We sell into roof and ground solar sites whose racking, clamps and plugs are already fixed. We need a framed solar module with two plug-in leads, for two people to lift and fit.

1. Volume is 500,000 a year. Factory cost should be no more than €80 each.
2. Rated output is at least 420 W. Inverters accept up to 40 V working voltage per module and 15 A. Strings run at up to 1,500 V DC.
3. One shaded cell may cost at most 40% of the output. Shade along the bottom edge of an upright module may cost at most 60%. Either may last all day with the module at 75 °C.
4. The outline is at most 2,200 x 1,300 mm and the mass at most 30 kg. Modules stack flat, so nothing may stand out behind the frame.
5. Racking has M8 bolts in two lines 1,138 mm apart, with spans of 790 and 1,400 mm along each line. Bolts may be 2.5 mm out lengthwise. Some sites use clamps for 35 mm frames. Earth lugs are M4.
6. It bears 5,400 Pa of snow on the front and 2,400 Pa of wind from behind, to IEC 61215.
7. It works outdoors from -40 to 85 °C with class II insulation. Electrical enclosures and mated plugs are IP68.
8. Upright neighbours up to 25 mm apart must connect without extension leads. Each lead takes a 70 N pull.
9. Plugs mate with installed IEC 62852 connectors with a 4 mm contact: female on plus, male on minus. The female has an 8.0 x 22.5 mm barrel, a 9.2 x 4.5 mm step and two latch arms. The male has a 9.7 x 5 mm mouth and an 8.1 mm bore, 23 mm deep overall. They part only with a tool.

---

## How many cells, and in what circuit

I start from bought half cells of 182 x 91 mm, split by laser. Each half gives about 0.58 V and 6.65 A at work. Six columns fit the width.

| Choice | Taken | Alternative | Why it loses |
|---|---|---|---|
| Cell count | 120 | 108 | 465 x 108/120 = 418.5 W, under 420 W |
| | | 144 | about 2,360 mm long, over 2,200 mm |
| Circuit | two halves in parallel | 120 in series | 120 x 0.58 = 70 V, over 40 V |
| | | 60 whole cells in series | bottom shade stops every string; four times the wire loss |
| Bypass diodes | 3 | 1 | one shaded cell costs half the output or more, over 40% |
| Rear cover | film | 2 + 2 mm glass | 27.2 + 4.7 - 1.1 = 30.8 kg, over 30 kg |
| Boxes | 3 small | 1 central | each lead grows by 370 mm |

Ten cells make a string, and an end ribbon joins two strings into a U. Each upper U works in parallel with the lower one, and three such groups stand in series. That gives 60 x 0.58 = 35 V at 2 x 6.65 = 13.3 A.

Nine 0.3 mm wires join each cell to the next. One wire carries 0.74 A at 0.243 ohm/m, so a lap of 88 mm loses 0.74² x 0.243 x 0.088/3 = 3.9 mW. All 2,160 laps lose 8.4 W.

The centre ribbons are 8 x 0.4 mm and run at 13.3/3.2 = 4.2 A/mm². Two long ones put the groups in series, and their bridges are joggled 0.2 mm back.

## Glass that people can lift

The 3.2 mm glass weighs 1.176 x 1.979 x 3.2 x 2.5 = 18.6 kg, most of the module. At 4 mm the total would be 31.9 kg. The front film is 0.45 mm thick, so 0.15 mm remains in front of the wires. The rear film is 0.66 mm, and a polyester backsheet of 0.35 mm closes the stack.

At 1,500 V I want live metal at least 10.4 mm from the laminate's edge. The nearest, the end ribbons, lie 25 mm in.

## A 35 mm frame under snow

Snow totals 5,400 x 1.985 x 1.182 = 12,670 N. Clamps fix the frame's depth at 35 mm. One section serves all four rails, so one extrusion die does, which helps the cost. A groove of 5.7 mm takes the 4.7 mm laminate with 0.5 mm of silicone on each face. Behind it, a closed chamber with 1.4 mm walls carries the bending, and a 2.4 mm flange takes the bolts.

- **Long rail, eight bolts:** the end overhangs the outer bolt by 292.5 mm. With 943 N from the short rail at its tip, the moment is 298 N·m. Over 1.95 cm³ at the slot, that is 153 MPa.
- **Long rail, outer four bolts only:** 459 N·m at mid-length over 2.06 cm³ gives 223 MPa. Yield is about 240 MPa, which leaves only 7%, and about 215 MPa in 6005A-T6, the alloy that 6061-T6 stands for here, so full snow gets all eight.
- **Short rail:** 1,886 N x 1.182 m/6 = 372 N·m, or 180 MPa. Sideways bending raises the flange to an estimated 210 MPa.

Slots of 9 x 14 mm let an M8 bolt sit 3 mm out lengthwise. Ribbed keys join the mitred corners. The rails are punched into the keys' notches, which needs no screws and bonds the frame for earth through the bare keys.

## Boxes that survive a shaded day

Each box sits behind the centre strip, where two ribbon ends rise 1.4 mm apart and fold onto copper terminals. A conducting diode loses about 13.3 A x 0.4 V = 5 W. The terminals are therefore sized for heat: 32 x 0.8 mm is far more copper than the current needs. I estimate 147 °C at the diode and 142 °C at the plastic posts, so the boxes are glass-filled polyamide. Silicone covers the live metal and leaves no air round it.

Outer-box cable clamps stand about 370 mm from the neighbour's across a 25 mm gap. Two leads of 380 mm span that, with slack to bring both plugs out behind the frames.

## Plugs that hold, seal and stay shut

The O-ring's 1.5 mm cord sits in a gap of (9.7 - 7.5)/2 = 1.1 mm, a squeeze of 27%. Two hooks catch behind loops on the male body, and only a tool enters the windows to free them. The pin lies 13 mm deep and the socket 4 mm behind a guard lip. At the tail, a nut wedges a rubber sleeve onto the cable and drives six claws 0.25 mm into its jacket.

The socket is folded from one strip with its own fingers and locking lances. A turned barrel would need a separate contact spring.

## Materials and processes at 500,000 a year

| Pieces | Material | Process | What it asks |
|---|---|---|---|
| Rails | aluminium 6061-T6 | extruded, mitred, anodised, pierced | even walls, shallow groove |
| Corner keys | aluminium 6063-T6 | extruded, sawn | one section |
| Front and rear film | EVA, entered as LDPE in the program | cut from roll, cured in laminator | thicker than the wires |
| Backsheet | polyester film | cut from roll | rounded openings |
| Wires, ribbons | copper ETP, solder-dipped | fed from spool, bent, cropped | gentle bends |
| Terminals | copper ETP, tinned | stamped | rounded corners |
| Boxes, clamps | PA6-GF30 V0 | injection-moulded | draft, even walls |
| Lids | PC V0 | injection-moulded | slides for tab windows |
| Housings, nuts, pinch rings | PA6 V0 | injection-moulded | draft, cores that withdraw |
| Gland sleeves | EPDM | compression-moulded | parting off the sealing band |
| Socket | phosphor bronze, tinned | stamped and folded | bend radii, open wings |
| Pin | brass C260, tinned | cold-headed, groove rolled | shallow hollow |
| Seals, potting | silicone | dispensed | room to spread |

Glass, half cells, 45 V 30 A diodes, 4 mm² cable and O-rings are bought.

## From strings to a closed module

1. Solder cells and wires into twelve strings.
2. Lay glass, front film and strings; solder the ribbons across; add rear film and backsheet; laminate.
3. Press keys into the short rails, fill the grooves with silicone, close the frame and crimp.
4. Build the boxes aside: solder diodes to terminals, stake them in, weld the leads and clamps.
5. Thread nut, pinch ring and sleeve onto each cable, crimp the contact, click it into its housing and tighten the nut; slip the O-ring onto the female.
6. Bed the boxes in silicone, fold and solder the ribbons, pot, cure and snap the lids on.
7. Flash-test and test the insulation.

## Check against the brief

| Need | Verdict |
|---|---|
| Cost €80 | Not costed; parts, materials and labour have to be priced before release. One rail section, short leads and screwless corners serve it |
| 420 W, 40 V, 15 A | Met at the 25 °C rating: 465 W, 35 V, 13.3 A; the voltage rises in the cold by about 0.3% per kelvin, so cells at -40 °C would give 34.8 x (1 + 0.003 x 65) = 41.6 V, over 40 V. Open: the coldest sunlit cells have to be worked out, and the buyer asked what the inverters bear |
| Shade losses | Met for one cell: (11.6 + 0.4)/34.8 = 34%, under 40%. For the bottom edge, met at 50% only where all modules of a string are shaded so, as by the row in front: each sunny half still gives 6.65 x 34.8 = 231 W of 465 W, and the string runs at that half current. Missed for a module shaded alone in a sunny string: it gives nothing, as all three diodes conduct at full current. Sites with such shade need the strings paired side by side instead, as six groups in series with a diode each: the sunny half then keeps 30 x 0.58 - 3 x 0.4 = 16.2 V of 34.8 V, a loss of 53%. That doubles the diodes, and ribbons, boxes and cost have to be worked out again |
| Shade all day at 75 °C | To be tested; the 147 °C is an estimate, and the diode's rated junction temperature and the polyamide's endurance at 142 °C have to be checked against it |
| Size, mass | Met: 1,985 x 1,182 mm, 27.2 kg |
| Nothing behind the frame | Met: lids end 9 mm inside it, and hanging plugs 5.6 mm |
| Bolts, clamps, earth | Met: slots on the given spans, in lines 1,182 - 2 x 22 = 1,138 mm apart, with 3 mm of play for 2.5 mm; 35 mm depth, 4.2 mm holes |
| Snow 5,400 Pa | To be tested, on all eight bolts and in clamps; places for four clamps have to be worked out first, as 1,400 mm apart they put 223 MPa in the long rails |
| Wind 2,400 Pa | To be tested; about 210 x 2,400/5,400 = 93 MPa in the short rails |
| -40 to 85 °C, 1,500 V, class II, IP68 | To be tested |
| Neighbours connect | Met: 760 mm of cable for a 370 mm distance |
| 70 N pull | To be tested; I estimate 145 N for the pin's lock and 80 N for the socket's |
| Plug interfaces, tool release | Met on sizes: barrel 8.0 x 22.5 mm, step 9.2 x 4.5 mm, mouth 9.7 x 5 mm, bore 8.1 mm and 23 mm deep; mating to be tested |

On eight bolts, the short rails have the smallest margin in the frame: an estimated 210 MPa against about 215 MPa in 6005A-T6. That is too close for an estimate, so their sideways bending must be calculated before release, and the flange thickened if it comes out higher. I also estimate that the glass sags 60 mm and reaches 100 MPa under full snow. It may break there, and where the fixed racking runs lengthwise nothing catches it. Modules of this size are commonly sold for that load with 3.2 mm glass and no crossbars, so the snow test decides. If the glass breaks, crossbars between the long rails must hold it up before release, within the 2.8 kg left; their room beside the boxes and their load on the long rails have to be worked out. The model still pairs the upper strings with the lower ones and has no crossbars. At the two ribbon bridges only 0.06 mm of film lies behind the copper, so the backsheet is the insulation there.

design.py (build123d, millimetres) builds the pieces and their assembly, and ends with product, the parts list, where each made piece names the folder of its shop programs. Its other words: bodies: what moves as one, the first standing still; joins: how the copies of a body hold; joints: a tree, each at 0 in the pose drawn; order: each copy with the way it comes from, and how far; show: about six seconds of the product at work; stands: false if it is held, hung or bolted down; mounted: what a wall, door or bench holds; slack: loose by nature, but captive; in_place: wound, tied or threaded where it sits; limbs: a latch, tab or flap that bends as part of its piece; carries: the load of its use; yearly: how many are made in a year; spec: the ratings, loads, sizes and flows of such a product; tools: tool points with their payload; harnesses: wires and cables with their ends, holds and runs, cut to length. Part 1 of 2:

FILE: design.py
"""Framed solar module, 465 W: 120 half cells, three junction boxes, two leads with latching connectors.

Pieces are laid out face down, as on the line: x across, y down the length, z from the frame's face to the back.
"""
from math import cos, pi, radians, sin, tan

from build123d import *


# Cell field
CELL_W, CELL_H, CELL_T, CELL_CHAMFER = 182, 91, 0.18, 4
COLUMNS, ROWS = 6, 10  # in each half
GAP, CENTRE_GAP = 2.8, 22.6
PITCH_X, PITCH_Y = CELL_W + GAP, CELL_H + GAP
GROUP_PITCH = 2 * PITCH_X
FIELD_END = CENTRE_GAP / 2 + ROWS * PITCH_Y - GAP

# Cell wires and bus ribbons
WIRES, WIRE_D, WIRE_PITCH, WIRE_LAP = 9, 0.3, 18.2, 88
CRANK_ANGLE, CRANK_R = 30, 0.6  # from one cell's back to the next one's front
CRANK_SLOPE = (CELL_T + WIRE_D - 2 * CRANK_R * (1 - cos(radians(CRANK_ANGLE)))) / sin(radians(CRANK_ANGLE))
CRANK_RUN = 2 * CRANK_R * sin(radians(CRANK_ANGLE)) + CRANK_SLOPE * cos(radians(CRANK_ANGLE))
TO_CELL, TO_CENTRE, TO_END = GAP / 2 + WIRE_LAP, 9.6, 16  # a wire's legs, from the middle of a cell gap
RIBBON_W, RIBBON_T, RIBBON_L = 8, 0.4, 346
END_RIBBON_Y = FIELD_END + 14
LEAD_X, LEAD_END, BEND_R = 0.7, 10, 0.4  # ribbon ends that rise into the boxes and fold apart onto the terminals
BRIDGE_L = GROUP_PITCH - RIBBON_L  # between the groups the centre ribbons are joggled back into the white rear film
JOGGLE_H, JOGGLE_ANGLE = 0.2, 5
JOGGLE_RUN = JOGGLE_H / tan(radians(JOGGLE_ANGLE))

# Frame
LENGTH, WIDTH, FACE, FACE_BEVEL = 1985, 1182, 18, (4, 0.8)
DEPTH, WALL, LIP, SHELF, CHAMBER, FLANGE, FLANGE_T = 35, 1.4, 3, 1.8, 10, 33, 2.4
RECESS, LIP_RECESS, SHELF_RECESS, EDGE_R = (5, 0.5), 10, 6, 0.4
SLOT_L, SLOT_W, SLOT_SPANS, HOLE_LINE = 14, 9, (790, 1400), 22
EARTH_D, EARTH_SPAN = 4.2, 200  # for M4 earth lugs
DRAIN_D, DRAIN_END, DRAIN_LINE = 5, 60, WALL + CHAMBER / 2
KEY_LEG, KEY_WALL, KEY_GRIP, KEY_PLAY, KEY_RELIEF = 44, 2, 0.08, 0.2, 0.5
KEY_RIBS, RIB_PITCH, RIB_L, RIB_H, NOTCH = 6, 5, 3.7, 0.8, 3  # the rib at NOTCH is left out for the crimp
DIMPLE_D, DIMPLE_H, DIMPLE_PITCH = 5, 0.7, 10
DIMPLE_END = KEY_LEG - (NOTCH - 1) * RIB_PITCH - RIB_L - DIMPLE_D / 2

# Laminate: thicknesses, then the depth of each layer's front
GLASS_T, FRONT_T, REAR_T, SEAL_T, INSET = 3.2, 0.45, 0.66, 0.5, 3
BACKSHEET_PLIES = {"primer": 0.025, "PET": 0.3, "PVDF": 0.025}  # from the encapsulant to the weather
BACKSHEET_T = round(sum(BACKSHEET_PLIES.values()), 2)
BOND = 0.02  # drawn each side of the front film, which in truth wets glass and cells without a gap
PANE = (WIDTH - 2 * INSET, LENGTH - 2 * INSET)
OPENING = (10, 12, 2)  # in rear film and backsheet under each box
GLASS_Z = LIP + SEAL_T
FRONT_Z = GLASS_Z + GLASS_T + BOND
CELL_Z = FRONT_Z + FRONT_T + BOND
BACKSHEET_Z = CELL_Z + REAR_T
BACK_Z = BACKSHEET_Z + BACKSHEET_T
SHELF_Z = BACK_Z + SEAL_T
CHAMBER_Z = SHELF_Z + SHELF
CHAMBER_H = DEPTH - FLANGE_T - CHAMBER_Z
KEY_Z, KEY_H = CHAMBER_Z + KEY_PLAY / 2, CHAMBER_H - KEY_PLAY

# Junction boxes
BOX_L, BOX_W, BOX_H, BOX_R, BOX_WALL, DRAFT = 86, 38, 15, 4, 2, 1
WINDOW, POT_H = (62, 14, 2), 12  # the floor is open to the ribbons and to the anvil under the lead's weld
BED_T, DAM_W = 1, 1.2  # a rim round the window dams the silicone bed and sets its thickness
DAM = (WINDOW[0] + 2 * DAM_W, WINDOW[1] + 2 * DAM_W, WINDOW[2] + DAM_W)
BOX_Z = BACK_Z + BED_T
TERMINAL_END, TERMINAL_W, TERMINAL_T, TERMINAL_GAP, TERMINAL_R = 30, 32, 0.8, 3, 0.8
REST, REST_XS, REST_Y = (1.2, 7, 1.5), (8, 27), 11.5  # ribs that hold the terminals off the floor
TERMINAL_Z = BOX_WALL + REST[2]
TERMINAL_TOP = TERMINAL_Z + TERMINAL_T
FOLD_H = BOX_Z + TERMINAL_TOP + RIBBON_T - CELL_Z
LEAD_H = FOLD_H + LEAD_END - LEAD_X - 2 * (BEND_R + RIBBON_T) + pi / 2 * (BEND_R + RIBBON_T / 2)
DIODE_Y, RIBBON_PLAY = 10.6, (2.5, 1.2)
NOTCH_X, NOTCH_Y = LEAD_X + RIBBON_T + RIBBON_PLAY[0], RIBBON_W / 2 + RIBBON_PLAY[1]
TERMINAL_HALF = [(TERMINAL_END, TERMINAL_W / 2), (TERMINAL_GAP / 2, TERMINAL_W / 2), (TERMINAL_GAP / 2, NOTCH_Y), (NOTCH_X, NOTCH_Y)]
TERMINAL_OUTLINE = TERMINAL_HALF + [(x, -y) for x, y in reversed(TERMINAL_HALF)]
POST_X, POST_Y, POST_D, POST_HOLE, HEAD_D, HEAD_H = 20, 11, 3, 3.2, 5, 1.2
LID_T, SKIRT_T, SKIRT_H, TAB_X, TAB_W, TAB_L = 1.8, 1.4, 1.5, 24, 10, 10.5
BARB, CATCH_Z, CATCH, CATCH_PLAY = 0.7, 8.5, (6, 3), 0.2  # lugs outside the box catch in the lid's tabs
CABLE_D, CORE_D, CABLE_L, CABLE_BORE, CABLE_HOLE = 5.7, 2.6, 380, 5.6, 6  # 4 mm2 solar cable
CABLE_Z, WELD_L = TERMINAL_TOP + CORE_D / 2, 7  # the bare core lies on the terminal
CLAMP_L, CLAMP_W, CLAMP_BITE, TONGUE, TONGUE_Y = 12, 15, 0.7, (8, 1.4, 2), 5.3
TONGUE_PLAY, WELD_RIDGE = 0.3, 0.3
CLAMP_X = (BOX_L + CLAMP_L) / 2

# Connectors: PV female and PV male (IEC 62852, 4 mm contact); z runs from the housing's tail to its nose
BODY_D, SLEEVE_D, FEMALE_L, MALE_L = 18.8, 12, 24, 51
BARREL_D, BARREL_L, STEP_D, STEP_L = 8, 22.5, 9.2, 4.5
BARREL_TIP = FEMALE_L + BARREL_L
GUARD_Z = BARREL_TIP - 4  # a lip keeps fingers off the socket and guides the pin right down to its tip
MOUTH_D, MOUTH_L, BORE_D, BORE_L = 9.7, 5, 8.1, 23
RING_BORE, RING_CORD, RING_GROOVE, RING_Z = 7.5, 1.5, 2, FEMALE_L + 2.3
THREAD_D, THREAD_PITCH, THREAD_L, SEAT_Z, FLUTES = 14, 1.5, 9, 12, 12  # the nut seats on the collar at SEAT_Z
RATCHET_TEETH, RATCHET_R, RATCHET_H, PAWL_L = 12, 7.5, 0.55, 2.5
GLAND_D, GLAND_NOSE, WAY_D = 9.4, (4.3, 7), 7.4  # the sleeve's tapered seat and the cable way
PINCH_BORE, PINCH_D, PINCH_FLANGE, PINCH_L, CLAWS, CLAW_BITE = 8.2, 10.4, (11.6, 1.5), 8, 6, 0.25
PINCH_CONE, SLIT = [(5, -5), (3.9, -PINCH_L)], 1  # on the claws and in the nut
SQUEEZE = 0.2  # of the sleeve's wall, both at the cable and at the seat
SEAL_BAND = (2.5, 4.5)  # where the sleeve bears on its seat; the rest of the seat is room for it to lengthen
JACKET_Z, CRIMP_D, CRIMP_BORE, CRIMP_L = 10, 4.4, 3, 7  # the jacket ends and the bare core enters the crimp
PIN_D, PIN_TIP, COLLAR_D, COLLAR_L = 4, MALE_L - 13, 6.4, 2
PIN_SEAT = JACKET_Z + CRIMP_L + COLLAR_L
KEEPER_D, KEEPER_L, KEEPER_HOOK, KEEPER_Z = 6, 7, 0.35, MALE_L - BORE_L  # three hooks that lock the pin
CONTACT_PLAY = 0.2
GROOVE_D, GROOVE = 3.25, (KEEPER_Z - 1.7, KEEPER_Z + CONTACT_PLAY)
SOCKET_T, SOCKET_BORE, SOCKET_FLAT, SEAM = 0.4, 4.1, 2.2, 0.1
SOCKET_W, SOCKET_R = SOCKET_BORE + 2 * SOCKET_T, (SOCKET_BORE - SOCKET_FLAT) / 2
SOCKET_Z, WING_H = 20, 2.2  # the socket's box begins here; its crimp wings stand so far over the axis
# The socket's tongues: each bend in degrees outward, and the straight that follows it
FINGER, LANCE, STOP = [(-2.5, 6), (30, 0.4)], [(3.6, 7.5)], [(40, 0.9)]
LANCE_W, FINGER_Z, LANCE_Z = 1.3, GUARD_Z - 7, GUARD_Z - 8.5
SHOULDER_Z = LANCE_Z - LANCE[0][1] - CONTACT_PLAY
CHANNEL_R, CHANNEL_W = 2.95, 1.45  # in the barrel, for the lances and the fingers' tips
LATCH_X, LATCH_T, LATCH_W, LATCH_HOOK, LATCH_NOSE, LOOP_L = 8.3, 1.4, 4, 0.7, 3.5, 8
LATCH_PLAY, LATCH_RAKE, LOOP_W = 0.15, 0.25, 7.4  # hook and loop are raked, so that a pull seats them
TOOL_WINDOW, KEY_FLANGE = 4.4, 1.6
PLUG_X, PLUG_Y, PLUG_Z = GROUP_PITCH + 120, 340, 20  # where the leads hang
SWING, REACH, SWING_TILT = 150, 80, 35  # degrees: a lead raised, held to the next module, and clear of the frame

BASE = (Align.CENTER, Align.CENTER, Align.MIN)
COLUMN_XS = [(i - (COLUMNS - 1) / 2) * PITCH_X for i in range(COLUMNS)]
WIRE_XS = [(i - (WIRES - 1) / 2) * WIRE_PITCH for i in range(WIRES)]
GROUP_XS = [-GROUP_PITCH, 0, GROUP_PITCH]
GAP_YS = [(CENTRE_GAP - GAP) / 2 + i * PITCH_Y for i in range(ROWS + 1)]
SLOT_XS = sorted(side * span / 2 for span in SLOT_SPANS for side in (-1, 1))
TURNED = Rot(Z=180)

# Twelve strings: place, column, half. The voltage rises outward in even columns and inward in odd ones.
STRINGS = [(Pos(x, 0) * Rot(Z=180 * half), column, half) for half in (0, 1) for column, x in enumerate(COLUMN_XS)]
CELL_PLACES = [at * Pos(0, y + PITCH_Y / 2) for at, _, _ in STRINGS for y in GAP_YS[:-1]]
END_RIBBON_PLACES = [Pos(x, y) for y in (END_RIBBON_Y, -END_RIBBON_Y) for x in GROUP_XS]
# From the front the centre bus is three strips of RIBBON_L, one to each group, like the end ribbons.
# Bridges sunk in the white film put them in series, and a fine slit under each box parts that group's poles
SHORT_RIBBON_PLACES = [Pos(-GROUP_PITCH, 0) * TURNED, Pos(GROUP_PITCH, 0)]
LONG_RIBBON_PLACES = [Pos(x, 0) for x in GROUP_XS[:-1]]


def turned(profile):
    """A round body from its (radius, z) outline."""
    with BuildPart() as body:
        with BuildSketch(Plane.XZ):
            Polygon(*profile, align=None)
        revolve(axis=Axis.Z)
    return body.part


# ---------------------------------------------------------------- laminate
def make_glass():
    with BuildPart() as glass:
        Box(*PANE, GLASS_T, align=BASE)
    return glass.part


def make_half_cell():
    with BuildPart() as cell:
        Box(CELL_W, CELL_H, CELL_T, align=BASE)
        chamfer(cell.edges().filter_by(Axis.Z).group_by(Axis.Y)[-1], CELL_CHAMFER)
    return cell.part


def cranked_wire(front_leg):
    """Runs along a cell's back, then steps through the gap to the front of the next cell or ribbon."""
    with BuildPart() as wire:
        with BuildLine(Plane.YZ) as path:
            back = Line((-TO_CELL, CELL_T + WIRE_D / 2), (-CRANK_RUN / 2, CELL_T + WIRE_D / 2))
            down = CenterArc(back @ 1 - (0, CRANK_R), CRANK_R, 90, -CRANK_ANGLE)
            up = CenterArc((CRANK_RUN / 2, CRANK_R - WIRE_D / 2), CRANK_R, 270 - CRANK_ANGLE, CRANK_ANGLE)
            Line(down @ 1, up @ 0)
            Line(up @ 1, (front_leg, -WIRE_D / 2))
        with BuildSketch(Plane.XZ.offset(TO_CELL)), Locations((0, CELL_T + WIRE_D / 2)):
            Circle(WIRE_D / 2)
        sweep(path=path.wire())
    return wire.part


def straight_wire(ribbon_leg):
    """Runs from a ribbon along the front of a string's first cell."""
    with BuildPart() as wire:
        with BuildSketch(Plane.XZ.offset(ribbon_leg)), Locations((0, -WIRE_D / 2)):
            Circle(WIRE_D / 2)
        extrude(amount=-ribbon_leg - TO_CELL)
    return wire.part


def make_cell_wire():
    return cranked_wire(TO_CELL)


def make_centre_plus_wire():
    return cranked_wire(TO_CENTRE)


def make_end_plus_wire():
    return cranked_wire(TO_END)


def make_centre_minus_wire():
    return straight_wire(TO_CENTRE)


def make_end_minus_wire():
    return straight_wire(TO_END)


def lead_ribbon(end, folded):
    """Lies from LEAD_X to end; its raised end is threaded through the box, then folded onto the terminal."""
    with BuildPart() as ribbon:
        with BuildSketch(Plane.XZ), Locations((LEAD_X, 0)):
            loop = RectangleRounded(2 * end, FOLD_H if folded else 2 * LEAD_H, BEND_R + RIBBON_T, align=Align.MIN)
            offset(loop, -RIBBON_T, mode=Mode.SUBTRACT)
            Polygon((0, 0), (end - LEAD_X, 0), (end - LEAD_X, 1), (LEAD_END - LEAD_X, 1), (LEAD_END - LEAD_X, LEAD_H),
                    (0, LEAD_H), align=None, mode=Mode.INTERSECT)
        extrude(amount=RIBBON_W / 2, both=True)
    return ribbon.part


def make_end_ribbon():
    with BuildPart() as ribbon:
        Box(RIBBON_L, RIBBON_W, RIBBON_T, align=BASE)
    return ribbon.part


def make_short_centre_ribbon(folded=True):
    return lead_ribbon(RIBBON_L / 2, folded)


def make_long_centre_ribbon(folded=True):
    """Puts two groups in series; the white film closes over the front of the bridge between them."""
    foot = PITCH_X - BRIDGE_L / 2
    start, middle = foot - RIBBON_W, RIBBON_T / 2
    with BuildPart() as ribbon:
        add(lead_ribbon(start, folded))
        with BuildSketch(Plane.XZ):
            with BuildLine():
                FilletPolyline((start, middle), (foot, middle), (foot + JOGGLE_RUN, middle + JOGGLE_H),
                               (PITCH_X, middle + JOGGLE_H), radius=BEND_R + middle)
            trace(line_width=RIBBON_T)
        extrude(amount=RIBBON_W / 2, both=True)
        mirror(about=Plane.YZ.offset(PITCH_X))
    return ribbon.part


def wire_tracks():
    with BuildSketch() as tracks, Locations([(x + dx, 0) for x in COLUMN_XS for dx in WIRE_XS]):
        Rectangle(WIRE_D, 2 * (GAP_YS[-1] + TO_END))
    return tracks.sketch


def make_front_encapsulant():
    """As laminated: the film has flowed round the wires."""
    with BuildPart() as film:
        Box(*PANE, FRONT_T, align=BASE)
        extrude(Pos(Z=FRONT_T) * wire_tracks(), -WIRE_D, mode=Mode.SUBTRACT)
    return film.part


def pierced_sheet(thickness):
    with BuildPart() as sheet:
        with BuildSketch():
            Rectangle(*PANE)
            with Locations([(x, 0) for x in GROUP_XS]):
                RectangleRounded(*OPENING, mode=Mode.SUBTRACT)
        extrude(amount=thickness)
    return sheet.part


def make_rear_encapsulant():
    """As laminated: the film has flowed round cells, wires and ribbons, and shut round the two bridges."""
    with BuildPart() as film:
        add(pierced_sheet(REAR_T))
        for places, piece in ((END_RIBBON_PLACES, make_end_ribbon()), (SHORT_RIBBON_PLACES, make_short_centre_ribbon()),
                              (LONG_RIBBON_PLACES, make_long_centre_ribbon()), (CELL_PLACES, make_half_cell())):
            with Locations(places):
                add(piece, mode=Mode.SUBTRACT)
        extrude(wire_tracks(), CELL_T + WIRE_D, mode=Mode.SUBTRACT)
    return film.part


def make_backsheet():
    return pierced_sheet(BACKSHEET_T)


# ---------------------------------------------------------------- frame
def rail_section():
    """Inward from the outer face, and back from the front: lip, groove, chamber, flange."""
    inner, floor = 2 * WALL + CHAMBER, DEPTH - FLANGE_T
    with BuildSketch() as section:
        Polygon((0, 0), (FACE - FACE_BEVEL[0], 0), (FACE, FACE_BEVEL[1]), (FACE, LIP), (WALL, LIP), (WALL, SHELF_Z),
                (FACE, SHELF_Z), (FACE, CHAMBER_Z), (inner, CHAMBER_Z), (inner, floor), (FLANGE, floor),
                (FLANGE, DEPTH), (0, DEPTH), align=None)
        with Locations(Pos(LIP_RECESS, LIP) * TURNED, Pos(SHELF_RECESS, SHELF_Z)):  # recesses for surplus silicone
            Trapezoid(*RECESS, 45, align=(Align.CENTER, Align.MIN), mode=Mode.SUBTRACT)
        fillet(section.vertices(), EDGE_R)
        with Locations((WALL + CHAMBER / 2, CHAMBER_Z + CHAMBER_H / 2)):
            Rectangle(CHAMBER, CHAMBER_H, mode=Mode.SUBTRACT)
            with GridLocations(CHAMBER - 2 * KEY_RELIEF, CHAMBER_H, 2, 2):  # room for the key's sawn edges
                Circle(KEY_RELIEF, mode=Mode.SUBTRACT)
    return section.sketch


def seal_section():
    with BuildSketch() as section:
        with Locations((WALL, LIP / 2)):
            Rectangle(FACE - WALL - SEAL_T, SHELF_Z + (SHELF - LIP) / 2, align=Align.MIN)
        add(rail_section(), mode=Mode.SUBTRACT)
        with Locations((INSET, GLASS_Z)):
            Rectangle(FACE, BACK_Z - GLASS_Z, align=Align.MIN, mode=Mode.SUBTRACT)
    return section.sketch


def mitred(section, length):
    with BuildPart() as bar:
        extrude(Plane.YZ.offset(-length / 2) * section, length, dir=(1, 0, 0))
        for side in (-1, 1):
            split(bisect_by=Plane((side * length / 2, 0, 0), z_dir=(-side, -1, 0)))
    return bar.part


def rail(length, crimped):
    with BuildPart() as bar:
        add(mitred(rail_section(), length))
        with BuildSketch(Plane.XY.offset(DEPTH)), Locations((0, DRAIN_LINE)):
            with GridLocations(length - 2 * DRAIN_END, 0, 2, 1):
                Circle(DRAIN_D / 2)
        extrude(amount=-FLANGE_T, mode=Mode.SUBTRACT)
        if crimped:  # the chamber's inner wall is punched into each key's notch, which also bonds them for earth
            for y, mode in ((WALL + CHAMBER, Mode.ADD), (2 * WALL + CHAMBER, Mode.SUBTRACT)):
                with BuildSketch(Plane.XZ.offset(-y)), Locations((0, KEY_Z + KEY_H / 2)):
                    with GridLocations(length - 2 * DIMPLE_END, DIMPLE_PITCH, 2, 2):
                        Circle(DIMPLE_D / 2)
                extrude(amount=DIMPLE_H, mode=mode)
    return bar.part


def make_long_rail(crimped=True):
    with BuildPart() as bar:
        add(rail(LENGTH, crimped))
        with BuildSketch(Plane.XY.offset(DEPTH)), Locations((0, HOLE_LINE)):
            with Locations([(x, 0) for x in SLOT_XS]):
                SlotOverall(SLOT_L, SLOT_W)
            with GridLocations(EARTH_SPAN, 0, 2, 1):
                Circle(EARTH_D / 2)
        extrude(amount=-FLANGE_T, mode=Mode.SUBTRACT)
    return bar.part


def make_short_rail(crimped=True):
    return rail(WIDTH, crimped)


def make_edge_seal():
    """A bead of silicone in each rail; the four run together at the mitres and cure as one ring."""
    with BuildPart() as seal:
        for length, across, angle in ((WIDTH, LENGTH, 0), (LENGTH, WIDTH, 90)):
            bead = mitred(seal_section(), length)
            with PolarLocations(0, 2, angle), Locations((0, -across / 2)):
                add(bead)
    return seal.part


def key_section():
    """Two hollow legs; the saw-tooth ribs ramp into the chamber and bite against pulling out."""
    back, crest = WALL - KEY_GRIP / 2, WALL + CHAMBER + KEY_GRIP / 2
    root = crest - RIB_H
    void = root - back - 2 * KEY_WALL
    ribs = [(KEY_LEG - i * RIB_PITCH - dx, y) for i in range(KEY_RIBS) if i != NOTCH
            for dx, y in ((0, root), (2.5, crest), (RIB_L - 0.2, crest), (RIB_L, root))]
    with BuildSketch() as section:
        Polygon((back + 0.4, back + 0.4), (back + 0.8, back), (KEY_LEG - 3, back), (KEY_LEG, back + RIB_H),
                *ribs, (root, root), align=None)
        with Locations((root, back + KEY_WALL)):
            RectangleRounded(KEY_LEG - root - KEY_WALL, void, 1.5, align=Align.MIN, mode=Mode.SUBTRACT)
        mirror(about=Plane((0, 0, 0), z_dir=(1, -1, 0)))
        with Locations((back + KEY_WALL, back + KEY_WALL)):
            RectangleRounded(void, void, 1.5, align=Align.MIN, mode=Mode.SUBTRACT)
    return section.sketch


def make_corner_key():
    with BuildPart() as key:
        extrude(key_section(), KEY_H, dir=(0, 0, 1))
    return key.part


# ---------------------------------------------------------------- junction boxes
def box_room(height):
    with BuildPart() as room:
        with BuildSketch(Plane.XY.offset(BOX_WALL)):
            RectangleRounded(BOX_L - 2 * BOX_WALL, BOX_W - 2 * BOX_WALL, BOX_R - BOX_WALL)
        extrude(amount=height - BOX_WALL, taper=-DRAFT)
        fillet(room.edges().group_by(Axis.Z)[0], 0.8)
        with BuildSketch():
            RectangleRounded(*WINDOW)
        extrude(amount=BOX_WALL)
    return room.part


def make_middle_box(staked=True):
    with BuildPart() as box:
        with BuildSketch():
            RectangleRounded(BOX_L, BOX_W, BOX_R)
        extrude(amount=BOX_H, taper=DRAFT)
        add(box_room(BOX_H), mode=Mode.SUBTRACT)
        with BuildSketch(Plane.YZ.offset(-TAB_X), Plane.YZ.offset(TAB_X)):  # lugs for the lid
            with Locations((BOX_W / 2, BOX_H - CATCH_Z + CATCH_PLAY)):
                Polygon((-0.5, 0), (BARB, 0), (BARB, 0.6), (-0.5, CATCH[1] - CATCH_PLAY), align=None)
            mirror(about=Plane.YZ)
        extrude(amount=CATCH[0] / 2 - 2 * CATCH_PLAY, both=True)
        with BuildSketch():
            RectangleRounded(*DAM)
            RectangleRounded(*WINDOW, mode=Mode.SUBTRACT)
        extrude(amount=-BED_T)
        with Locations([(side * x, 0, BOX_WALL) for x in REST_XS for side in (-1, 1)]), GridLocations(0, 2 * REST_Y, 1, 2):
            Box(*REST, align=BASE)
        with Locations((0, 0, BOX_WALL)), GridLocations(2 * POST_X, 2 * POST_Y, 2, 2):
            Cylinder(POST_D / 2, REST[2] + TERMINAL_T, align=BASE)
            with Locations((0, 0, REST[2] + TERMINAL_T)):
                if staked:
                    Cylinder(HEAD_D / 2, HEAD_H, align=BASE)
                    Cylinder(POST_HOLE / 2, 2 * TERMINAL_T)  # the melt fills the terminal's hole
                else:
                    Cone(POST_D / 2, POST_D / 2 - 0.05, HEAD_H * (HEAD_D / POST_D) ** 2, align=BASE)
    return box.part


def make_outer_box(staked=True):
    with BuildPart() as box:
        add(make_middle_box(staked))
        with BuildSketch(), Locations((CLAMP_X - 0.5, 0)):  # cable saddle
            Rectangle(CLAMP_L + 1, CLAMP_W)
        extrude(amount=CABLE_Z, taper=DRAFT)
        with Locations((CLAMP_X, 0, CABLE_Z)):
            Cone(CABLE_HOLE / 2, CABLE_HOLE / 2 + 0.16, CLAMP_L + 3 * BOX_WALL, rotation=(0, 90, 0), mode=Mode.SUBTRACT)
            with GridLocations(0, 2 * TONGUE_Y, 1, 2):
                Box(TONGUE[0] + TONGUE_PLAY, TONGUE[1] + TONGUE_PLAY, 2 * TONGUE[2], mode=Mode.SUBTRACT)
    return box.part


def make_cable_clamp():
    with BuildPart() as clamp:
        with BuildSketch():
            Rectangle(CLAMP_L, CLAMP_W)
        extrude(amount=CABLE_BORE, taper=DRAFT)
        with BuildSketch(Plane.YZ):
            Rectangle(CLAMP_W, 2 * BOX_WALL)
            Circle(CABLE_BORE / 2 + BOX_WALL)
            Circle(CABLE_BORE / 2, mode=Mode.SUBTRACT)
        extrude(amount=CLAMP_L, both=True, mode=Mode.INTERSECT)
        with Locations((0, 0, CABLE_BORE / 2 - CLAMP_BITE)), GridLocations(CLAMP_L / 2, 0, 2, 1):
            Box(1.2, CABLE_BORE, 1, align=BASE)  # ribs that bite into the jacket
        with GridLocations(0, 2 * TONGUE_Y, 1, 2):
            Box(*TONGUE, rotation=(180, 0, 0), align=BASE)  # weld tongues
        with BuildSketch(Plane.YZ), Locations((-TONGUE_Y, -TONGUE[2]), (TONGUE_Y, -TONGUE[2])):
            Polygon((-WELD_RIDGE, 0), (0, -WELD_RIDGE), (WELD_RIDGE, 0), align=None)  # drawn unmelted
        extrude(amount=TONGUE[0] / 2, both=True)
    return clamp.part


def make_box_seal():
    """The bead of silicone under a box, pressed out to the height of its rim."""
    with BuildPart() as bed:
        with BuildSketch():
            RectangleRounded(BOX_L, BOX_W, BOX_R)
            RectangleRounded(*DAM, mode=Mode.SUBTRACT)
        extrude(amount=BED_T)
    return bed.part


def make_lid():
    with BuildPart() as lid:
        with BuildSketch(Plane.XY.offset(-SKIRT_H)):
            RectangleRounded(BOX_L + 2 * SKIRT_T, BOX_W + 2 * SKIRT_T, BOX_R + SKIRT_T)
        extrude(amount=SKIRT_H + LID_T, taper=DRAFT)
        fillet(lid.edges().group_by(Axis.Z)[-1], 1.2)
        with BuildSketch(Plane.XY.offset(-SKIRT_H)):  # the skirt laps the box's rim
            RectangleRounded(BOX_L, BOX_W, BOX_R)
        extrude(amount=SKIRT_H, taper=DRAFT, mode=Mode.SUBTRACT)
        with BuildSketch(Plane.YZ.offset(-TAB_X), Plane.YZ.offset(TAB_X)):
            with Locations((BOX_W / 2, 0)):
                Polygon((0, -SKIRT_H), (0.1, -TAB_L), (SKIRT_T - 0.1, -TAB_L), (SKIRT_T, -SKIRT_H), align=None)
            mirror(about=Plane.YZ)
        extrude(amount=TAB_W / 2, both=True)
        with Locations((0, 0, -CATCH_Z)), GridLocations(2 * TAB_X, 0, 2, 1):
            Box(CATCH[0], 2 * BOX_W, CATCH[1], align=BASE, mode=Mode.SUBTRACT)
    return lid.part


def make_plus_terminal():
    """Carries the diode's cathode and spreads its heat; the ribbon rises through the notch and is soldered on top."""
    with BuildPart() as terminal:
        with BuildSketch() as plate:
            Polygon(*TERMINAL_OUTLINE, align=None)
            fillet(plate.vertices(), TERMINAL_R)
            with Locations((POST_X, -POST_Y), (POST_X, POST_Y)):
                Circle(POST_HOLE / 2, mode=Mode.SUBTRACT)
        extrude(amount=TERMINAL_T)
    return terminal.part


def make_minus_terminal():
    return make_plus_terminal().mirror(Plane.YZ)


def make_bypass_diode():
    """TO-263: the cathode tab lies under the body, the two anode legs reach toward -x."""
    with BuildPart() as diode:
        Box(9, 10, 4.4, align=(Align.MIN, Align.CENTER, Align.MIN))
        Box(10.2, 10, 1.3, align=(Align.MIN, Align.CENTER, Align.MIN))
        with BuildSketch(Plane.XZ.offset(-2.54), Plane.XZ.offset(2.54)):
            Polygon((0, 2.4), (0, 2.9), (-2, 2.9), (-3, 0.5), (-5.3, 0.5), (-5.3, 0), (-2.7, 0), (-1.7, 2.4), align=None)
        extrude(amount=0.6, both=True)
    return diode.part


TERMINAL_PLACE, DIODE_PLACE = Pos(Z=TERMINAL_Z), Pos(TERMINAL_GAP / 2, DIODE_Y, TERMINAL_TOP)


def potting(cable_side):
    """Fills the box over all live metal, and down through its bed into the laminate's opening."""
    with BuildPart() as fill:
        add(box_room(POT_H))
        for outline, depth in ((WINDOW, BED_T), (OPENING, BOX_Z - CELL_Z)):
            with BuildSketch():
                RectangleRounded(*outline)
            extrude(amount=-depth)
        add([make_middle_box(), TERMINAL_PLACE * make_plus_terminal(), TERMINAL_PLACE * make_minus_terminal(),
             DIODE_PLACE * make_bypass_diode()], mode=Mode.SUBTRACT)
        with Locations((0, 0, CELL_Z - BOX_Z)), PolarLocations(0, 2):
            add(make_short_centre_ribbon(), mode=Mode.SUBTRACT)
        if cable_side:  # it wets the welded core and the jacket behind it
            with Locations((cable_side * (TERMINAL_END + 1 - WELD_L / 2), 0, CABLE_Z)):
                Box(WELD_L, CORE_D, CORE_D, mode=Mode.SUBTRACT)
            with BuildSketch(Plane.YZ.offset(cable_side * (TERMINAL_END + 1))), Locations((0, CABLE_Z)):
                Circle(CABLE_D / 2)
            extrude(amount=cable_side * BOX_L, mode=Mode.SUBTRACT)
    return fill.solids().sort_by(SortBy.VOLUME)[-1]


def make_minus_potting():
    return potting(-1)


def make_middle_potting():
    return potting(0)


def make_plus_potting():
    return potting(1)


# ---------------------------------------------------------------- connectors
GLAND_SEAT = [(WAY_D / 2, GLAND_NOSE[1]), GLAND_NOSE, (GLAND_D / 2, 0)]
PIN_BORE = [(PIN_D / 2 - KEEPER_HOOK, KEEPER_Z), (PIN_D / 2 - KEEPER_HOOK, KEEPER_Z - 0.7), (PIN_D / 2 + 0.05, KEEPER_Z - 1.7),
            (PIN_D / 2 + 0.12, PIN_SEAT), (COLLAR_D / 2 + 0.1, PIN_SEAT)]


def housing(nose, rib_end):
    """Gland seat, thread, ratchet pawls, collar and grip ribs; nose goes on from outside to inside."""
    with BuildPart() as body:
        add(turned([*GLAND_SEAT, (THREAD_D / 2, 0), (THREAD_D / 2, SEAT_Z - 0.02), (BODY_D / 2, SEAT_Z + 0.05),
                    (BODY_D / 2, SEAT_Z + 1.6), (SLEEVE_D / 2, SEAT_Z + 2), *nose]))
        with BuildSketch(Plane.XY.offset(SEAT_Z + 1)), PolarLocations(0, 2):
            Polygon((SLEEVE_D / 2 - 0.5, -LATCH_W / 2 - 0.2), (BODY_D / 2 - 0.3, -LATCH_W / 2), (BODY_D / 2 - 0.3, LATCH_W / 2),
                    (SLEEVE_D / 2 - 0.5, LATCH_W / 2 + 0.2), align=None)
        extrude(amount=rib_end - SEAT_Z - 1)
        with BuildSketch(Plane.XY.offset(SEAT_Z - PAWL_L)), PolarLocations(RATCHET_R - 0.05, 2, 90):
            Polygon((-1.5, 0), (-1.5, -3), (-0.8, -3), (RATCHET_H, 0), align=None)
        extrude(amount=PAWL_L + 0.5)
    return body.part


def lance_channels():
    with BuildPart() as channels:
        with BuildSketch(Plane.XY.offset(SHOULDER_Z)), PolarLocations(CHANNEL_R - CHANNEL_W / 2, 4):
            Rectangle(CHANNEL_W, CHANNEL_W)
        extrude(amount=BARREL_TIP - SHOULDER_Z, taper=-DRAFT / 2)
    return channels.part


def make_female_housing():
    """The socket slides into a square pocket, and its lances spring out into the channels, before their shoulders."""
    step, tip = FEMALE_L + STEP_L, BARREL_TIP
    low, high = RING_Z - RING_GROOVE / 2, RING_Z + RING_GROOVE / 2
    catch = FEMALE_L + LOOP_L + 0.4
    nose = catch + LATCH_NOSE
    with BuildPart() as body:
        with BuildSketch(Plane.XZ):  # latch arms
            Polygon((LATCH_X - LATCH_T - 0.2, FEMALE_L), (LATCH_X, FEMALE_L), (LATCH_X, catch),
                    (LATCH_X + LATCH_HOOK, catch - LATCH_RAKE * LATCH_HOOK), (LATCH_X + LATCH_HOOK, catch + 1),
                    (LATCH_X - 0.2, nose), (LATCH_X - 1, nose), (LATCH_X - LATCH_T, catch), align=None)
            mirror(about=Plane.YZ)
        extrude(amount=LATCH_W / 2, both=True)
        with BuildSketch(Plane.YZ):  # their tips taper to half the width, and find the slots
            Polygon((LATCH_W / 2, catch + 1), (LATCH_W / 2, nose), (LATCH_W / 4, nose), align=None)
            mirror(about=Plane.YZ)
        extrude(amount=BODY_D, both=True, mode=Mode.SUBTRACT)
        add(housing([(SLEEVE_D / 2, FEMALE_L), (STEP_D / 2, FEMALE_L), (STEP_D / 2, low - 0.05), (RING_BORE / 2, low),
                     (RING_BORE / 2, high), (STEP_D / 2, high + 0.05), (STEP_D / 2, step - 0.1), (BARREL_D / 2, step),
                     (BARREL_D / 2, tip - 0.5), (BARREL_D / 2 - 0.2, tip), (PIN_D / 2 + 0.5, tip),
                     (PIN_D / 2 + 0.15, GUARD_Z), (PIN_D / 2 + 0.15, SOCKET_Z), (SOCKET_W / 2, SOCKET_Z),
                     (WAY_D / 2 - 0.1, SOCKET_Z - 1.3)], FEMALE_L))
        with BuildSketch(Plane.XY.offset(GUARD_Z)):
            RectangleRounded(SOCKET_W - 0.05, SOCKET_W - 0.05, SOCKET_R + SOCKET_T)
        extrude(amount=JACKET_Z - GUARD_Z, taper=-DRAFT / 2, mode=Mode.SUBTRACT)
        add(lance_channels(), mode=Mode.SUBTRACT)
    return body.part


def latch_slots():
    with BuildPart() as slots:
        with BuildSketch(Plane.YZ.offset(SLEEVE_D / 2)):  # chamfered at the mouth
            Polygon((0, MALE_L - LOOP_L), (TOOL_WINDOW / 2, MALE_L - LOOP_L), (TOOL_WINDOW / 2 + 0.1, MALE_L - 1),
                    (TOOL_WINDOW / 2 + 0.7, MALE_L), (0, MALE_L), align=None)
            mirror(about=Plane.YZ)
        extrude(amount=BODY_D)
        split(bisect_by=Plane((LATCH_X + LATCH_PLAY, 0, MALE_L - LOOP_L), z_dir=(-1, 0, sin(radians(DRAFT)))))
        mirror(about=Plane.YZ)
    return slots.part


def make_male_housing():
    """The flange at the mouth stops a plug that is turned wrongly; the hooks lie sunk in windows that only a tool enters."""
    mouth, catch, root = MALE_L - MOUTH_L, MALE_L - LOOP_L, KEEPER_Z - KEEPER_L
    inner, outer = LATCH_X + LATCH_PLAY, BODY_D / 2
    guard = catch - TOOL_WINDOW - KEY_FLANGE
    with BuildPart() as body:
        add(housing([(SLEEVE_D / 2, MALE_L - KEY_FLANGE - 0.3), (outer - 0.1, MALE_L - KEY_FLANGE), (outer - 0.1, MALE_L),
                     (MOUTH_D / 2 + 0.4, MALE_L), (MOUTH_D / 2, MALE_L - 0.8), (MOUTH_D / 2, mouth), (BORE_D / 2 + 0.16, mouth),
                     (BORE_D / 2, KEEPER_Z), (BORE_D / 2 - 0.07, root), (KEEPER_D / 2, root), (KEEPER_D / 2 - 0.1, KEEPER_Z),
                     *PIN_BORE], guard))
        with BuildSketch(Plane.XY.offset(root)), PolarLocations(PIN_D / 2, 3):
            Rectangle(KEEPER_D - PIN_D + 0.4, SLIT)
        extrude(amount=KEEPER_L, taper=-DRAFT / 2, mode=Mode.SUBTRACT)
        with BuildSketch(Plane.XY.offset(guard)):  # loops that the hooks pass and catch behind
            Polygon((0, -LOOP_W / 2 - 0.2), (outer - 0.1, -LOOP_W / 2), (outer, 0), (outer - 0.1, LOOP_W / 2),
                    (0, LOOP_W / 2 + 0.2), align=None)
            mirror(about=Plane.YZ)
            Circle(SLEEVE_D / 2 - 0.2, mode=Mode.SUBTRACT)
        extrude(amount=MALE_L - guard)
        add(latch_slots(), mode=Mode.SUBTRACT)
        with BuildSketch(Plane.XZ):
            Polygon((SLEEVE_D / 2, catch), (SLEEVE_D / 2, catch - TOOL_WINDOW + 0.1), (inner + 1, catch - TOOL_WINDOW),
                    (inner + 1, catch + LATCH_RAKE), (inner, catch), align=None)
            mirror(about=Plane.YZ)
        extrude(amount=TOOL_WINDOW / 2, both=True, mode=Mode.SUBTRACT)
    return body.part


# Contacts share their housings' z; crimp barrel and wings are drawn open
PIN_PROFILE = [(0, JACKET_Z + CRIMP_L - 1), (CRIMP_BORE / 2, JACKET_Z + CRIMP_L - 1), (CRIMP_BORE / 2, JACKET_Z),
               (CRIMP_D / 2, JACKET_Z), (CRIMP_D / 2, PIN_SEAT - COLLAR_L), (COLLAR_D / 2, PIN_SEAT - COLLAR_L),
               (COLLAR_D / 2, PIN_SEAT), (PIN_D / 2, PIN_SEAT), (PIN_D / 2, PIN_TIP - 1), (PIN_D / 2 - 0.5, PIN_TIP), (0, PIN_TIP)]


def make_pin_contact():
    """The collar stops it in the housing, whose hooks click into the groove."""
    with BuildPart() as pin:
        add(turned(PIN_PROFILE))
        with BuildSketch(Plane.XY.offset(GROOVE[0])):
            Circle(PIN_D)
            Circle(GROOVE_D / 2, mode=Mode.SUBTRACT)
        extrude(amount=GROOVE[1] - GROOVE[0], mode=Mode.SUBTRACT)
    return pin.part


def tongue(root, way, legs, width, tip_width):
    """Leaves the socket's +x wall at z = root, toward the nose (way 1) or the tail (-1), tapering to its tip."""
    at, heading = Vector((SOCKET_BORE + SOCKET_T) / 2, root), Vector(0, way)
    with BuildPart() as strip:
        with BuildSketch(Plane.XZ):
            with BuildLine():
                for angle, length in legs:
                    bend = JernArc(at, heading, SOCKET_R + SOCKET_T / 2, -way * angle)
                    heading = bend % 1
                    at = Line(bend @ 1, bend @ 1 + heading * length) @ 1
            trace(line_width=SOCKET_T)
        extrude(amount=SOCKET_W, both=True)
        with BuildSketch(Plane.YZ):
            tip = at.Y + way * SOCKET_T / 2
            Polygon((-width / 2, root), (width / 2, root), (tip_width / 2, tip), (-tip_width / 2, tip), align=None)
        extrude(amount=SOCKET_W, both=True, mode=Mode.INTERSECT)
    return strip.part


def make_socket_contact():
    """Folded from strip: crimp wings, a stop, a box with three locking lances, and four fingers that spring onto the pin."""
    window = SHOULDER_Z + SEAM
    with BuildPart() as socket:
        with BuildSketch(Plane.XY.offset(JACKET_Z)):
            RectangleRounded(SOCKET_W, SOCKET_W, SOCKET_R + SOCKET_T)
            RectangleRounded(SOCKET_BORE, SOCKET_BORE, SOCKET_R, mode=Mode.SUBTRACT)
        extrude(amount=FINGER_Z - JACKET_Z)
        Box(SOCKET_W, SOCKET_W, SOCKET_Z, align=(Align.CENTER, Align.MIN, Align.MIN), mode=Mode.SUBTRACT)
        with Locations((0, WING_H / 2, JACKET_Z)), GridLocations(SOCKET_BORE + SOCKET_T, 0, 2, 1):
            Box(SOCKET_T, WING_H, CRIMP_L - 1, align=BASE)
        with PolarLocations(0, 3, start_angle=180, angular_range=270):
            with Locations((SOCKET_W / 2, 0, window)):
                Box(SOCKET_FLAT, LANCE_W + SEAM / 2, LANCE_Z - window, align=BASE, mode=Mode.SUBTRACT)
            add(tongue(LANCE_Z, -1, LANCE, LANCE_W, LANCE_W))
        with PolarLocations(0, 4):
            add(tongue(FINGER_Z, 1, FINGER, SOCKET_FLAT, LANCE_W))
        add(tongue(SOCKET_Z, -1, STOP, SOCKET_FLAT, SOCKET_FLAT), rotation=(0, 0, 90))
        Box(SEAM, SOCKET_W, BARREL_TIP, align=(Align.CENTER, Align.MIN, Align.MIN), mode=Mode.SUBTRACT)
    return socket.part


def make_gland_sleeve():
    """Drawn free; the pinch ring drives it into its tapered seat and closes round its tail, which squeezes the wall by a fifth.

    It is fitted with a film of silicone oil; its shoulder is narrower than the seat's mouth, so that the ring doesn't nip it.
    """
    bore, tail = CABLE_D / 2 - SQUEEZE, PINCH_CONE[0][1]
    taper = (GLAND_D / 2 - GLAND_NOSE[0]) / GLAND_NOSE[1]
    return turned([(bore, tail), (PINCH_BORE / 2, tail), (PINCH_BORE / 2 + SQUEEZE, 0), (GLAND_D / 2 - SQUEEZE, 0),
                   *[(GLAND_D / 2 + SQUEEZE - taper * z, z) for z in SEAL_BAND], (bore, SEAL_BAND[1])])


CLAW_R = CABLE_D / 2 - CLAW_BITE
PINCH_INSIDE = [(PINCH_BORE / 2, 0), (PINCH_BORE / 2 - SQUEEZE, PINCH_CONE[0][1]), (CLAW_R + 0.5, 1 - PINCH_L),
                (CLAW_R, 0.8 - PINCH_L)]


def make_pinch_ring():
    """Drawn shut: cable and sleeve spread its claws, and the nut's cone forces them back into the jacket."""
    flange, foot = PINCH_FLANGE[0] / 2, -PINCH_FLANGE[1]
    with BuildPart() as ring:
        add(turned([*PINCH_INSIDE, (CLAW_R + 0.45, -PINCH_L), *PINCH_CONE[::-1], (PINCH_D / 2, foot), (flange, foot), (flange, 0)]))
        with BuildSketch(*[Plane.XZ.rotated((0, 0, 360 / CLAWS * i)) for i in range(CLAWS // 2)]):
            Polygon((-SLIT / 2, foot), (-SLIT / 2 - 0.1, -PINCH_L), (SLIT / 2 + 0.1, -PINCH_L), (SLIT / 2, foot), align=None)
        extrude(amount=flange, both=True, mode=Mode.SUBTRACT)
    return ring.part


def make_gland_nut():
    """Its mouth springs over the housing's two pawls on the way home; their steep flanks bar the way back."""
    end, hole, pitch = -PINCH_L - 2, CABLE_D / 2 + 0.25, radians(360 / RATCHET_TEETH)
    with BuildPart() as nut:
        add(turned([(hole, end), (6, end), (7.8, -6), (BODY_D / 2 - 0.3, -1.5), (BODY_D / 2, SEAT_Z), (THREAD_D / 2, SEAT_Z),
                    (THREAD_D / 2, 0), (THREAD_D / 2 - 0.05, -1), (PINCH_FLANGE[0] / 2 + 0.2, -2.2), *PINCH_CONE,
                    (hole + 0.6, -PINCH_L - 0.5), (hole, -PINCH_L - 0.5)]))
        with BuildSketch(Plane.XY.offset(THREAD_L)), PolarLocations(0, RATCHET_TEETH):
            Polygon((0, 0), (RATCHET_R * cos(pitch), -RATCHET_R * sin(pitch)), (RATCHET_R + RATCHET_H, 0), align=None)
        extrude(amount=SEAT_Z - THREAD_L, taper=-DRAFT, mode=Mode.SUBTRACT)
        with Locations((0, 0, -6)), PolarLocations(BODY_D / 2 + 0.5, FLUTES):
            Cone(1.5, 1.2, SEAT_Z, align=BASE, mode=Mode.SUBTRACT)  # grip flutes
    return nut.part


def make_o_ring():
    with BuildPart() as ring:
        Torus((RING_BORE + RING_CORD) / 2, RING_CORD / 2)
    return ring.part


# ---------------------------------------------------------------- places: upright, sunny side toward -y
POSE = Pos(Z=LENGTH / 2) * Rot(X=-90)
CELLS = POSE * Pos(Z=CELL_Z)
LONG_SIDES = [POSE * Rot(Z=a) * Pos(0, -WIDTH / 2) for a in (-90, 90)]  # left, right
SHORT_SIDES = [POSE * Rot(Z=a) * Pos(0, -LENGTH / 2) for a in (0, 180)]  # top, bottom
CORNERS = [side * Pos(x, 0, KEY_Z) * Rot(Z=a) for side in SHORT_SIDES for x, a in ((-WIDTH / 2, 0), (WIDTH / 2, 90))]
BOXES = [POSE * Pos(x, 0, BOX_Z) for x in GROUP_XS]  # minus, middle, plus
OUTER_BOXES = [BOXES[0] * TURNED, BOXES[2]]
PLUGS = [POSE * Pos(x, PLUG_Y, PLUG_Z) * Rot(X=-90) for x in (-PLUG_X, PLUG_X)]  # male on minus, female on plus


def wire_places(inward, gaps):
    """The wires in those cell gaps, on the six strings that rise outward (0) or inward (1)."""
    return [CELLS * at * Pos(x, y) * Rot(Z=180 * inward) for at, _, _ in STRINGS[inward::2] for y in gaps for x in WIRE_XS]


def placed(piece, places):
    return [piece.moved(at) for at in places]

if __name__ == "__main__":
    assembly = Compound(children=[
        *placed(make_long_rail(), LONG_SIDES),  # Long rail
        *placed(make_short_rail(), SHORT_SIDES),  # Short rail
        *placed(make_corner_key(), CORNERS),  # Corner key
        POSE * make_edge_seal(),  # Edge seal-1
        POSE * Pos(Z=GLASS_Z) * make_glass(),  # Glass-1
        POSE * Pos(Z=FRONT_Z) * make_front_encapsulant(),  # Front encapsulant-1
        *placed(make_half_cell(), [CELLS * at for at in CELL_PLACES]),  # Half cell
        *placed(make_cell_wire(), wire_places(0, GAP_YS[1:-1]) + wire_places(1, GAP_YS[1:-1])),  # Cell wire
        *placed(make_centre_minus_wire(), wire_places(0, GAP_YS[:1])),  # Centre minus wire
        *placed(make_end_plus_wire(), wire_places(0, GAP_YS[-1:])),  # End plus wire
        *placed(make_end_minus_wire(), wire_places(1, GAP_YS[-1:])),  # End minus wire
        *placed(make_centre_plus_wire(), wire_places(1, GAP_YS[:1])),  # Centre plus wire
        *placed(make_end_ribbon(), [CELLS * at for at in END_RIBBON_PLACES]),  # End ribbon
        *placed(make_short_centre_ribbon(), [CELLS * at for at in SHORT_RIBBON_PLACES]),  # Short centre ribbon
        *placed(make_long_centre_ribbon(), [CELLS * at for at in LONG_RIBBON_PLACES]),  # Long centre ribbon
        CELLS * make_rear_encapsulant(),  # Rear encapsulant-1
        POSE * Pos(Z=BACKSHEET_Z) * make_backsheet(),  # Backsheet-1
        *placed(make_box_seal(), [at * Pos(Z=-BED_T) for at in BOXES]),  # Box seal
        *placed(make_outer_box(), OUTER_BOXES),  # Outer box
        BOXES[1] * make_middle_box(),  # Middle box-1
        *placed(make_minus_terminal(), [at * TERMINAL_PLACE for at in BOXES]),  # Minus terminal
        *placed(make_plus_terminal(), [at * TERMINAL_PLACE for at in BOXES]),  # Plus terminal
        *placed(make_bypass_diode(), [at * DIODE_PLACE for at in BOXES]),  # Bypass diode
        *placed(make_cable_clamp(), [at * Pos(CLAMP_X, 0, CABLE_Z) for at in OUTER_BOXES]),  # Cable clamp
        BOXES[0] * make_minus_potting(),  # Minus potting-1
        BOXES[1] * make_middle_potting(),  # Middle potting-1
        BOXES[2] * make_plus_potting(),  # Plus potting-1
        *placed(make_lid(), [at * Pos(Z=BOX_H) for at in BOXES]),  # Lid
        PLUGS[0] * make_male_housing(),  # Male housing-1
        PLUGS[0] * make_pin_contact(),  # Pin contact-1
        PLUGS[1] * make_female_housing(),  # Female housing-1
        PLUGS[1] * make_socket_contact(),  # Socket contact-1
        PLUGS[1] * Pos(Z=RING_Z) * make_o_ring(),  # O-ring-1
        *placed(make_gland_sleeve(), PLUGS),  # Gland sleeve
        *placed(make_pinch_ring(), PLUGS),  # Pinch ring
        *placed(make_gland_nut(), PLUGS),  # Gland nut
    ])


# ---------------------------------------------------------------- product
FRONT, REAR, UP, DOWN = [0, -1, 0], [0, 1, 0], [0, 0, 1], [0, 0, -1]
CENTRE_RIBBONS = ["Short centre ribbon-1", "Long centre ribbon-1", "Long centre ribbon-2", "Short centre ribbon-2"]
BOX_NAMES = ["Outer box-1", "Middle box-1", "Outer box-2"]
POTTINGS = ["Minus potting-1", "Middle potting-1", "Plus potting-1"]
CONNECTORS = [("Male housing-1", "Pin contact-1"), ("Female housing-1", "Socket contact-1")]


def copies(name, count, after=0):
    return [f"{name}-{after + i + 1}" for i in range(count)]


def string_chain(s):
    """What the current passes in string s, from minus to plus: ribbon, wires, cell, wires, ... ribbon."""
    _, column, _ = STRINGS[s]
    pair, inward = divmod(s, 2)
    centre, end = ("Centre plus wire", "End minus wire") if inward else ("Centre minus wire", "End plus wire")
    chain = [[CENTRE_RIBBONS[(column + 1) // 2]], copies(centre, WIRES, pair * WIRES)]
    for row in range(ROWS):
        links = copies("Cell wire", WIRES, ((inward * COLUMNS + pair) * (ROWS - 1) + row) * WIRES)
        chain += [copies("Half cell", 1, s * ROWS + row), links if row < ROWS - 1 else copies(end, WIRES, pair * WIRES)]
    chain.append(copies("End ribbon", 1, pair))
    return chain[::-1] if inward else chain


def made(name, material, finish, **more):
    return {name: {"folder": name.lower().replace(" ", "_"), "material": material, "finish": finish, **more}}


def gland_thread(male):
    return [{"male": male, "d": THREAD_D, "pitch": THREAD_PITCH, "from": [0, 0, 0], "to": [0, 0, SEAT_Z - PAWL_L if male else THREAD_L]}]


def put(names, way=REAR, travel=40):
    return {"put": names, "from": way, "travel": travel}


def point(place, *xyz):
    return list((place * Pos(*xyz)).position)


def lead(n, net, terminal, side):
    """4 mm2 cable, welded to the terminal, gripped by clamp and gland, crimped into the contact."""
    box, plug, (shell, contact) = OUTER_BOXES[n - 1], PLUGS[n - 1], CONNECTORS[n - 1]
    clamp = f"Cable clamp-{n}"
    return {"name": f"{net} lead", "after": contact,
            "ends": {"box": {"on": terminal, "by": "weld", "at": point(box, TERMINAL_END, 0, CABLE_Z), "out": [side, 0, 0]},
                     "plug": {"on": contact, "drawn": shell, "by": "MC4", "at": point(plug, 0, 0, JACKET_Z), "out": UP}},
            "holds": {"clamp": {"by": clamp, "after": clamp, "at": point(box, CLAMP_X, 0, CABLE_Z), "along": [side, 0, 0]},
                      "gland": {"by": f"Gland sleeve-{n}", "at": point(plug, 0, 0, 0), "along": DOWN}},
            "runs": [["box", CLAMP_X - TERMINAL_END - 1, "clamp", CABLE_L, "gland", JACKET_Z, "plug"]],
            "cables": [{"kind": "4 mm2 solar cable", "d": CABLE_D, "from": "box", "to": "plug", "cores": [[net, "1", "1", "black", 14]]}]}


def lead_steps(n, *ring):
    """Nut, pinch ring and sleeve go onto the cable, the contact is crimped on, and the housing clicks over it."""
    shell, contact = CONNECTORS[n - 1]
    return [*[put([name], DOWN, 60) for name in (f"Gland nut-{n}", f"Pinch ring-{n}", f"Gland sleeve-{n}", contact, shell, *ring)],
            put([f"Cable clamp-{n}"])]


CHAINS = [string_chain(s) for s in range(len(STRINGS))]
product = {
    "name": "Half-cut monocrystalline solar module, 120 cells, 465 W",
    "yearly": 500000,
    "pieces": {
        **made("Long rail", "aluminium 6061-T6", "anodised aluminium", set=True),
        **made("Short rail", "aluminium 6061-T6", "anodised aluminium", set=True),
        **made("Corner key", "aluminium 6063-T6", "aluminium"),
        **made("Edge seal", "silicone", "white rubber"),
        "Glass": {"bought": f"tempered anti-reflective low-iron solar glass {PANE[1]} x {PANE[0]} x {GLASS_T}",
                  "material": "glass", "finish": "clear"},
        **made("Front encapsulant", "LDPE", "clear", set=True),
        "Half cell": {"bought": "monocrystalline solar half cell 182 x 91, 0.6 V 4.05 W", "material": "crystal silicon",
                      "finish": "#1a1613 paint", "grams": 7},
        **made("Cell wire", "copper ETP", "tin"),  # wires and ribbons come on spools, dipped in 20 um of SAC305 solder
        **made("Centre minus wire", "copper ETP", "tin"),
        **made("End plus wire", "copper ETP", "tin"),
        **made("End minus wire", "copper ETP", "tin"),
        **made("Centre plus wire", "copper ETP", "tin"),
        **made("End ribbon", "copper ETP", "tin"),
        **made("Short centre ribbon", "copper ETP", "tin", set=True),
        **made("Long centre ribbon", "copper ETP", "tin", set=True),
        **made("Rear encapsulant", "LDPE", "white plastic", set=True),
        **made("Backsheet", "polyester film", "white plastic"),  # three plies, named for their core
        **made("Box seal", "silicone", "white rubber"),
        **made("Outer box", "PA6-GF30 V0", "black plastic", set=True),  # keeps its shape round a conducting diode
        **made("Middle box", "PA6-GF30 V0", "black plastic", set=True),
        **made("Cable clamp", "PA6-GF30 V0", "black plastic"),
        **made("Lid", "PC V0", "black plastic"),
        **made("Minus terminal", "copper ETP", "tin"),
        **made("Plus terminal", "copper ETP", "tin"),
        "Bypass diode": {"bought": "Schottky bypass diode TO-263, 45 V 30 A", "finish": "black plastic", "grams": 1.5},
        **made("Minus potting", "silicone", "white rubber"),
        **made("Middle potting", "silicone", "white rubber"),
        **made("Plus potting", "silicone", "white rubber"),
        **made("Female housing", "PA6 V0", "black plastic", threads=gland_thread(True)),
        **made("Male housing", "PA6 V0", "black plastic", threads=gland_thread(True)),
        **made("Gland nut", "PA6 V0", "black plastic", threads=gland_thread(False)),
        **made("Pinch ring", "PA6 V0", "black plastic"),
        **made("Gland sleeve", "rubber EPDM", "black rubber"),
        **made("Socket contact", "phosphor bronze", "tin"),
        **made("Pin contact", "brass C260", "tin"),
        "O-ring": {"bought": f"ORING {RING_BORE}x{RING_CORD}", "material": "silicone", "finish": "red rubber"},
    },
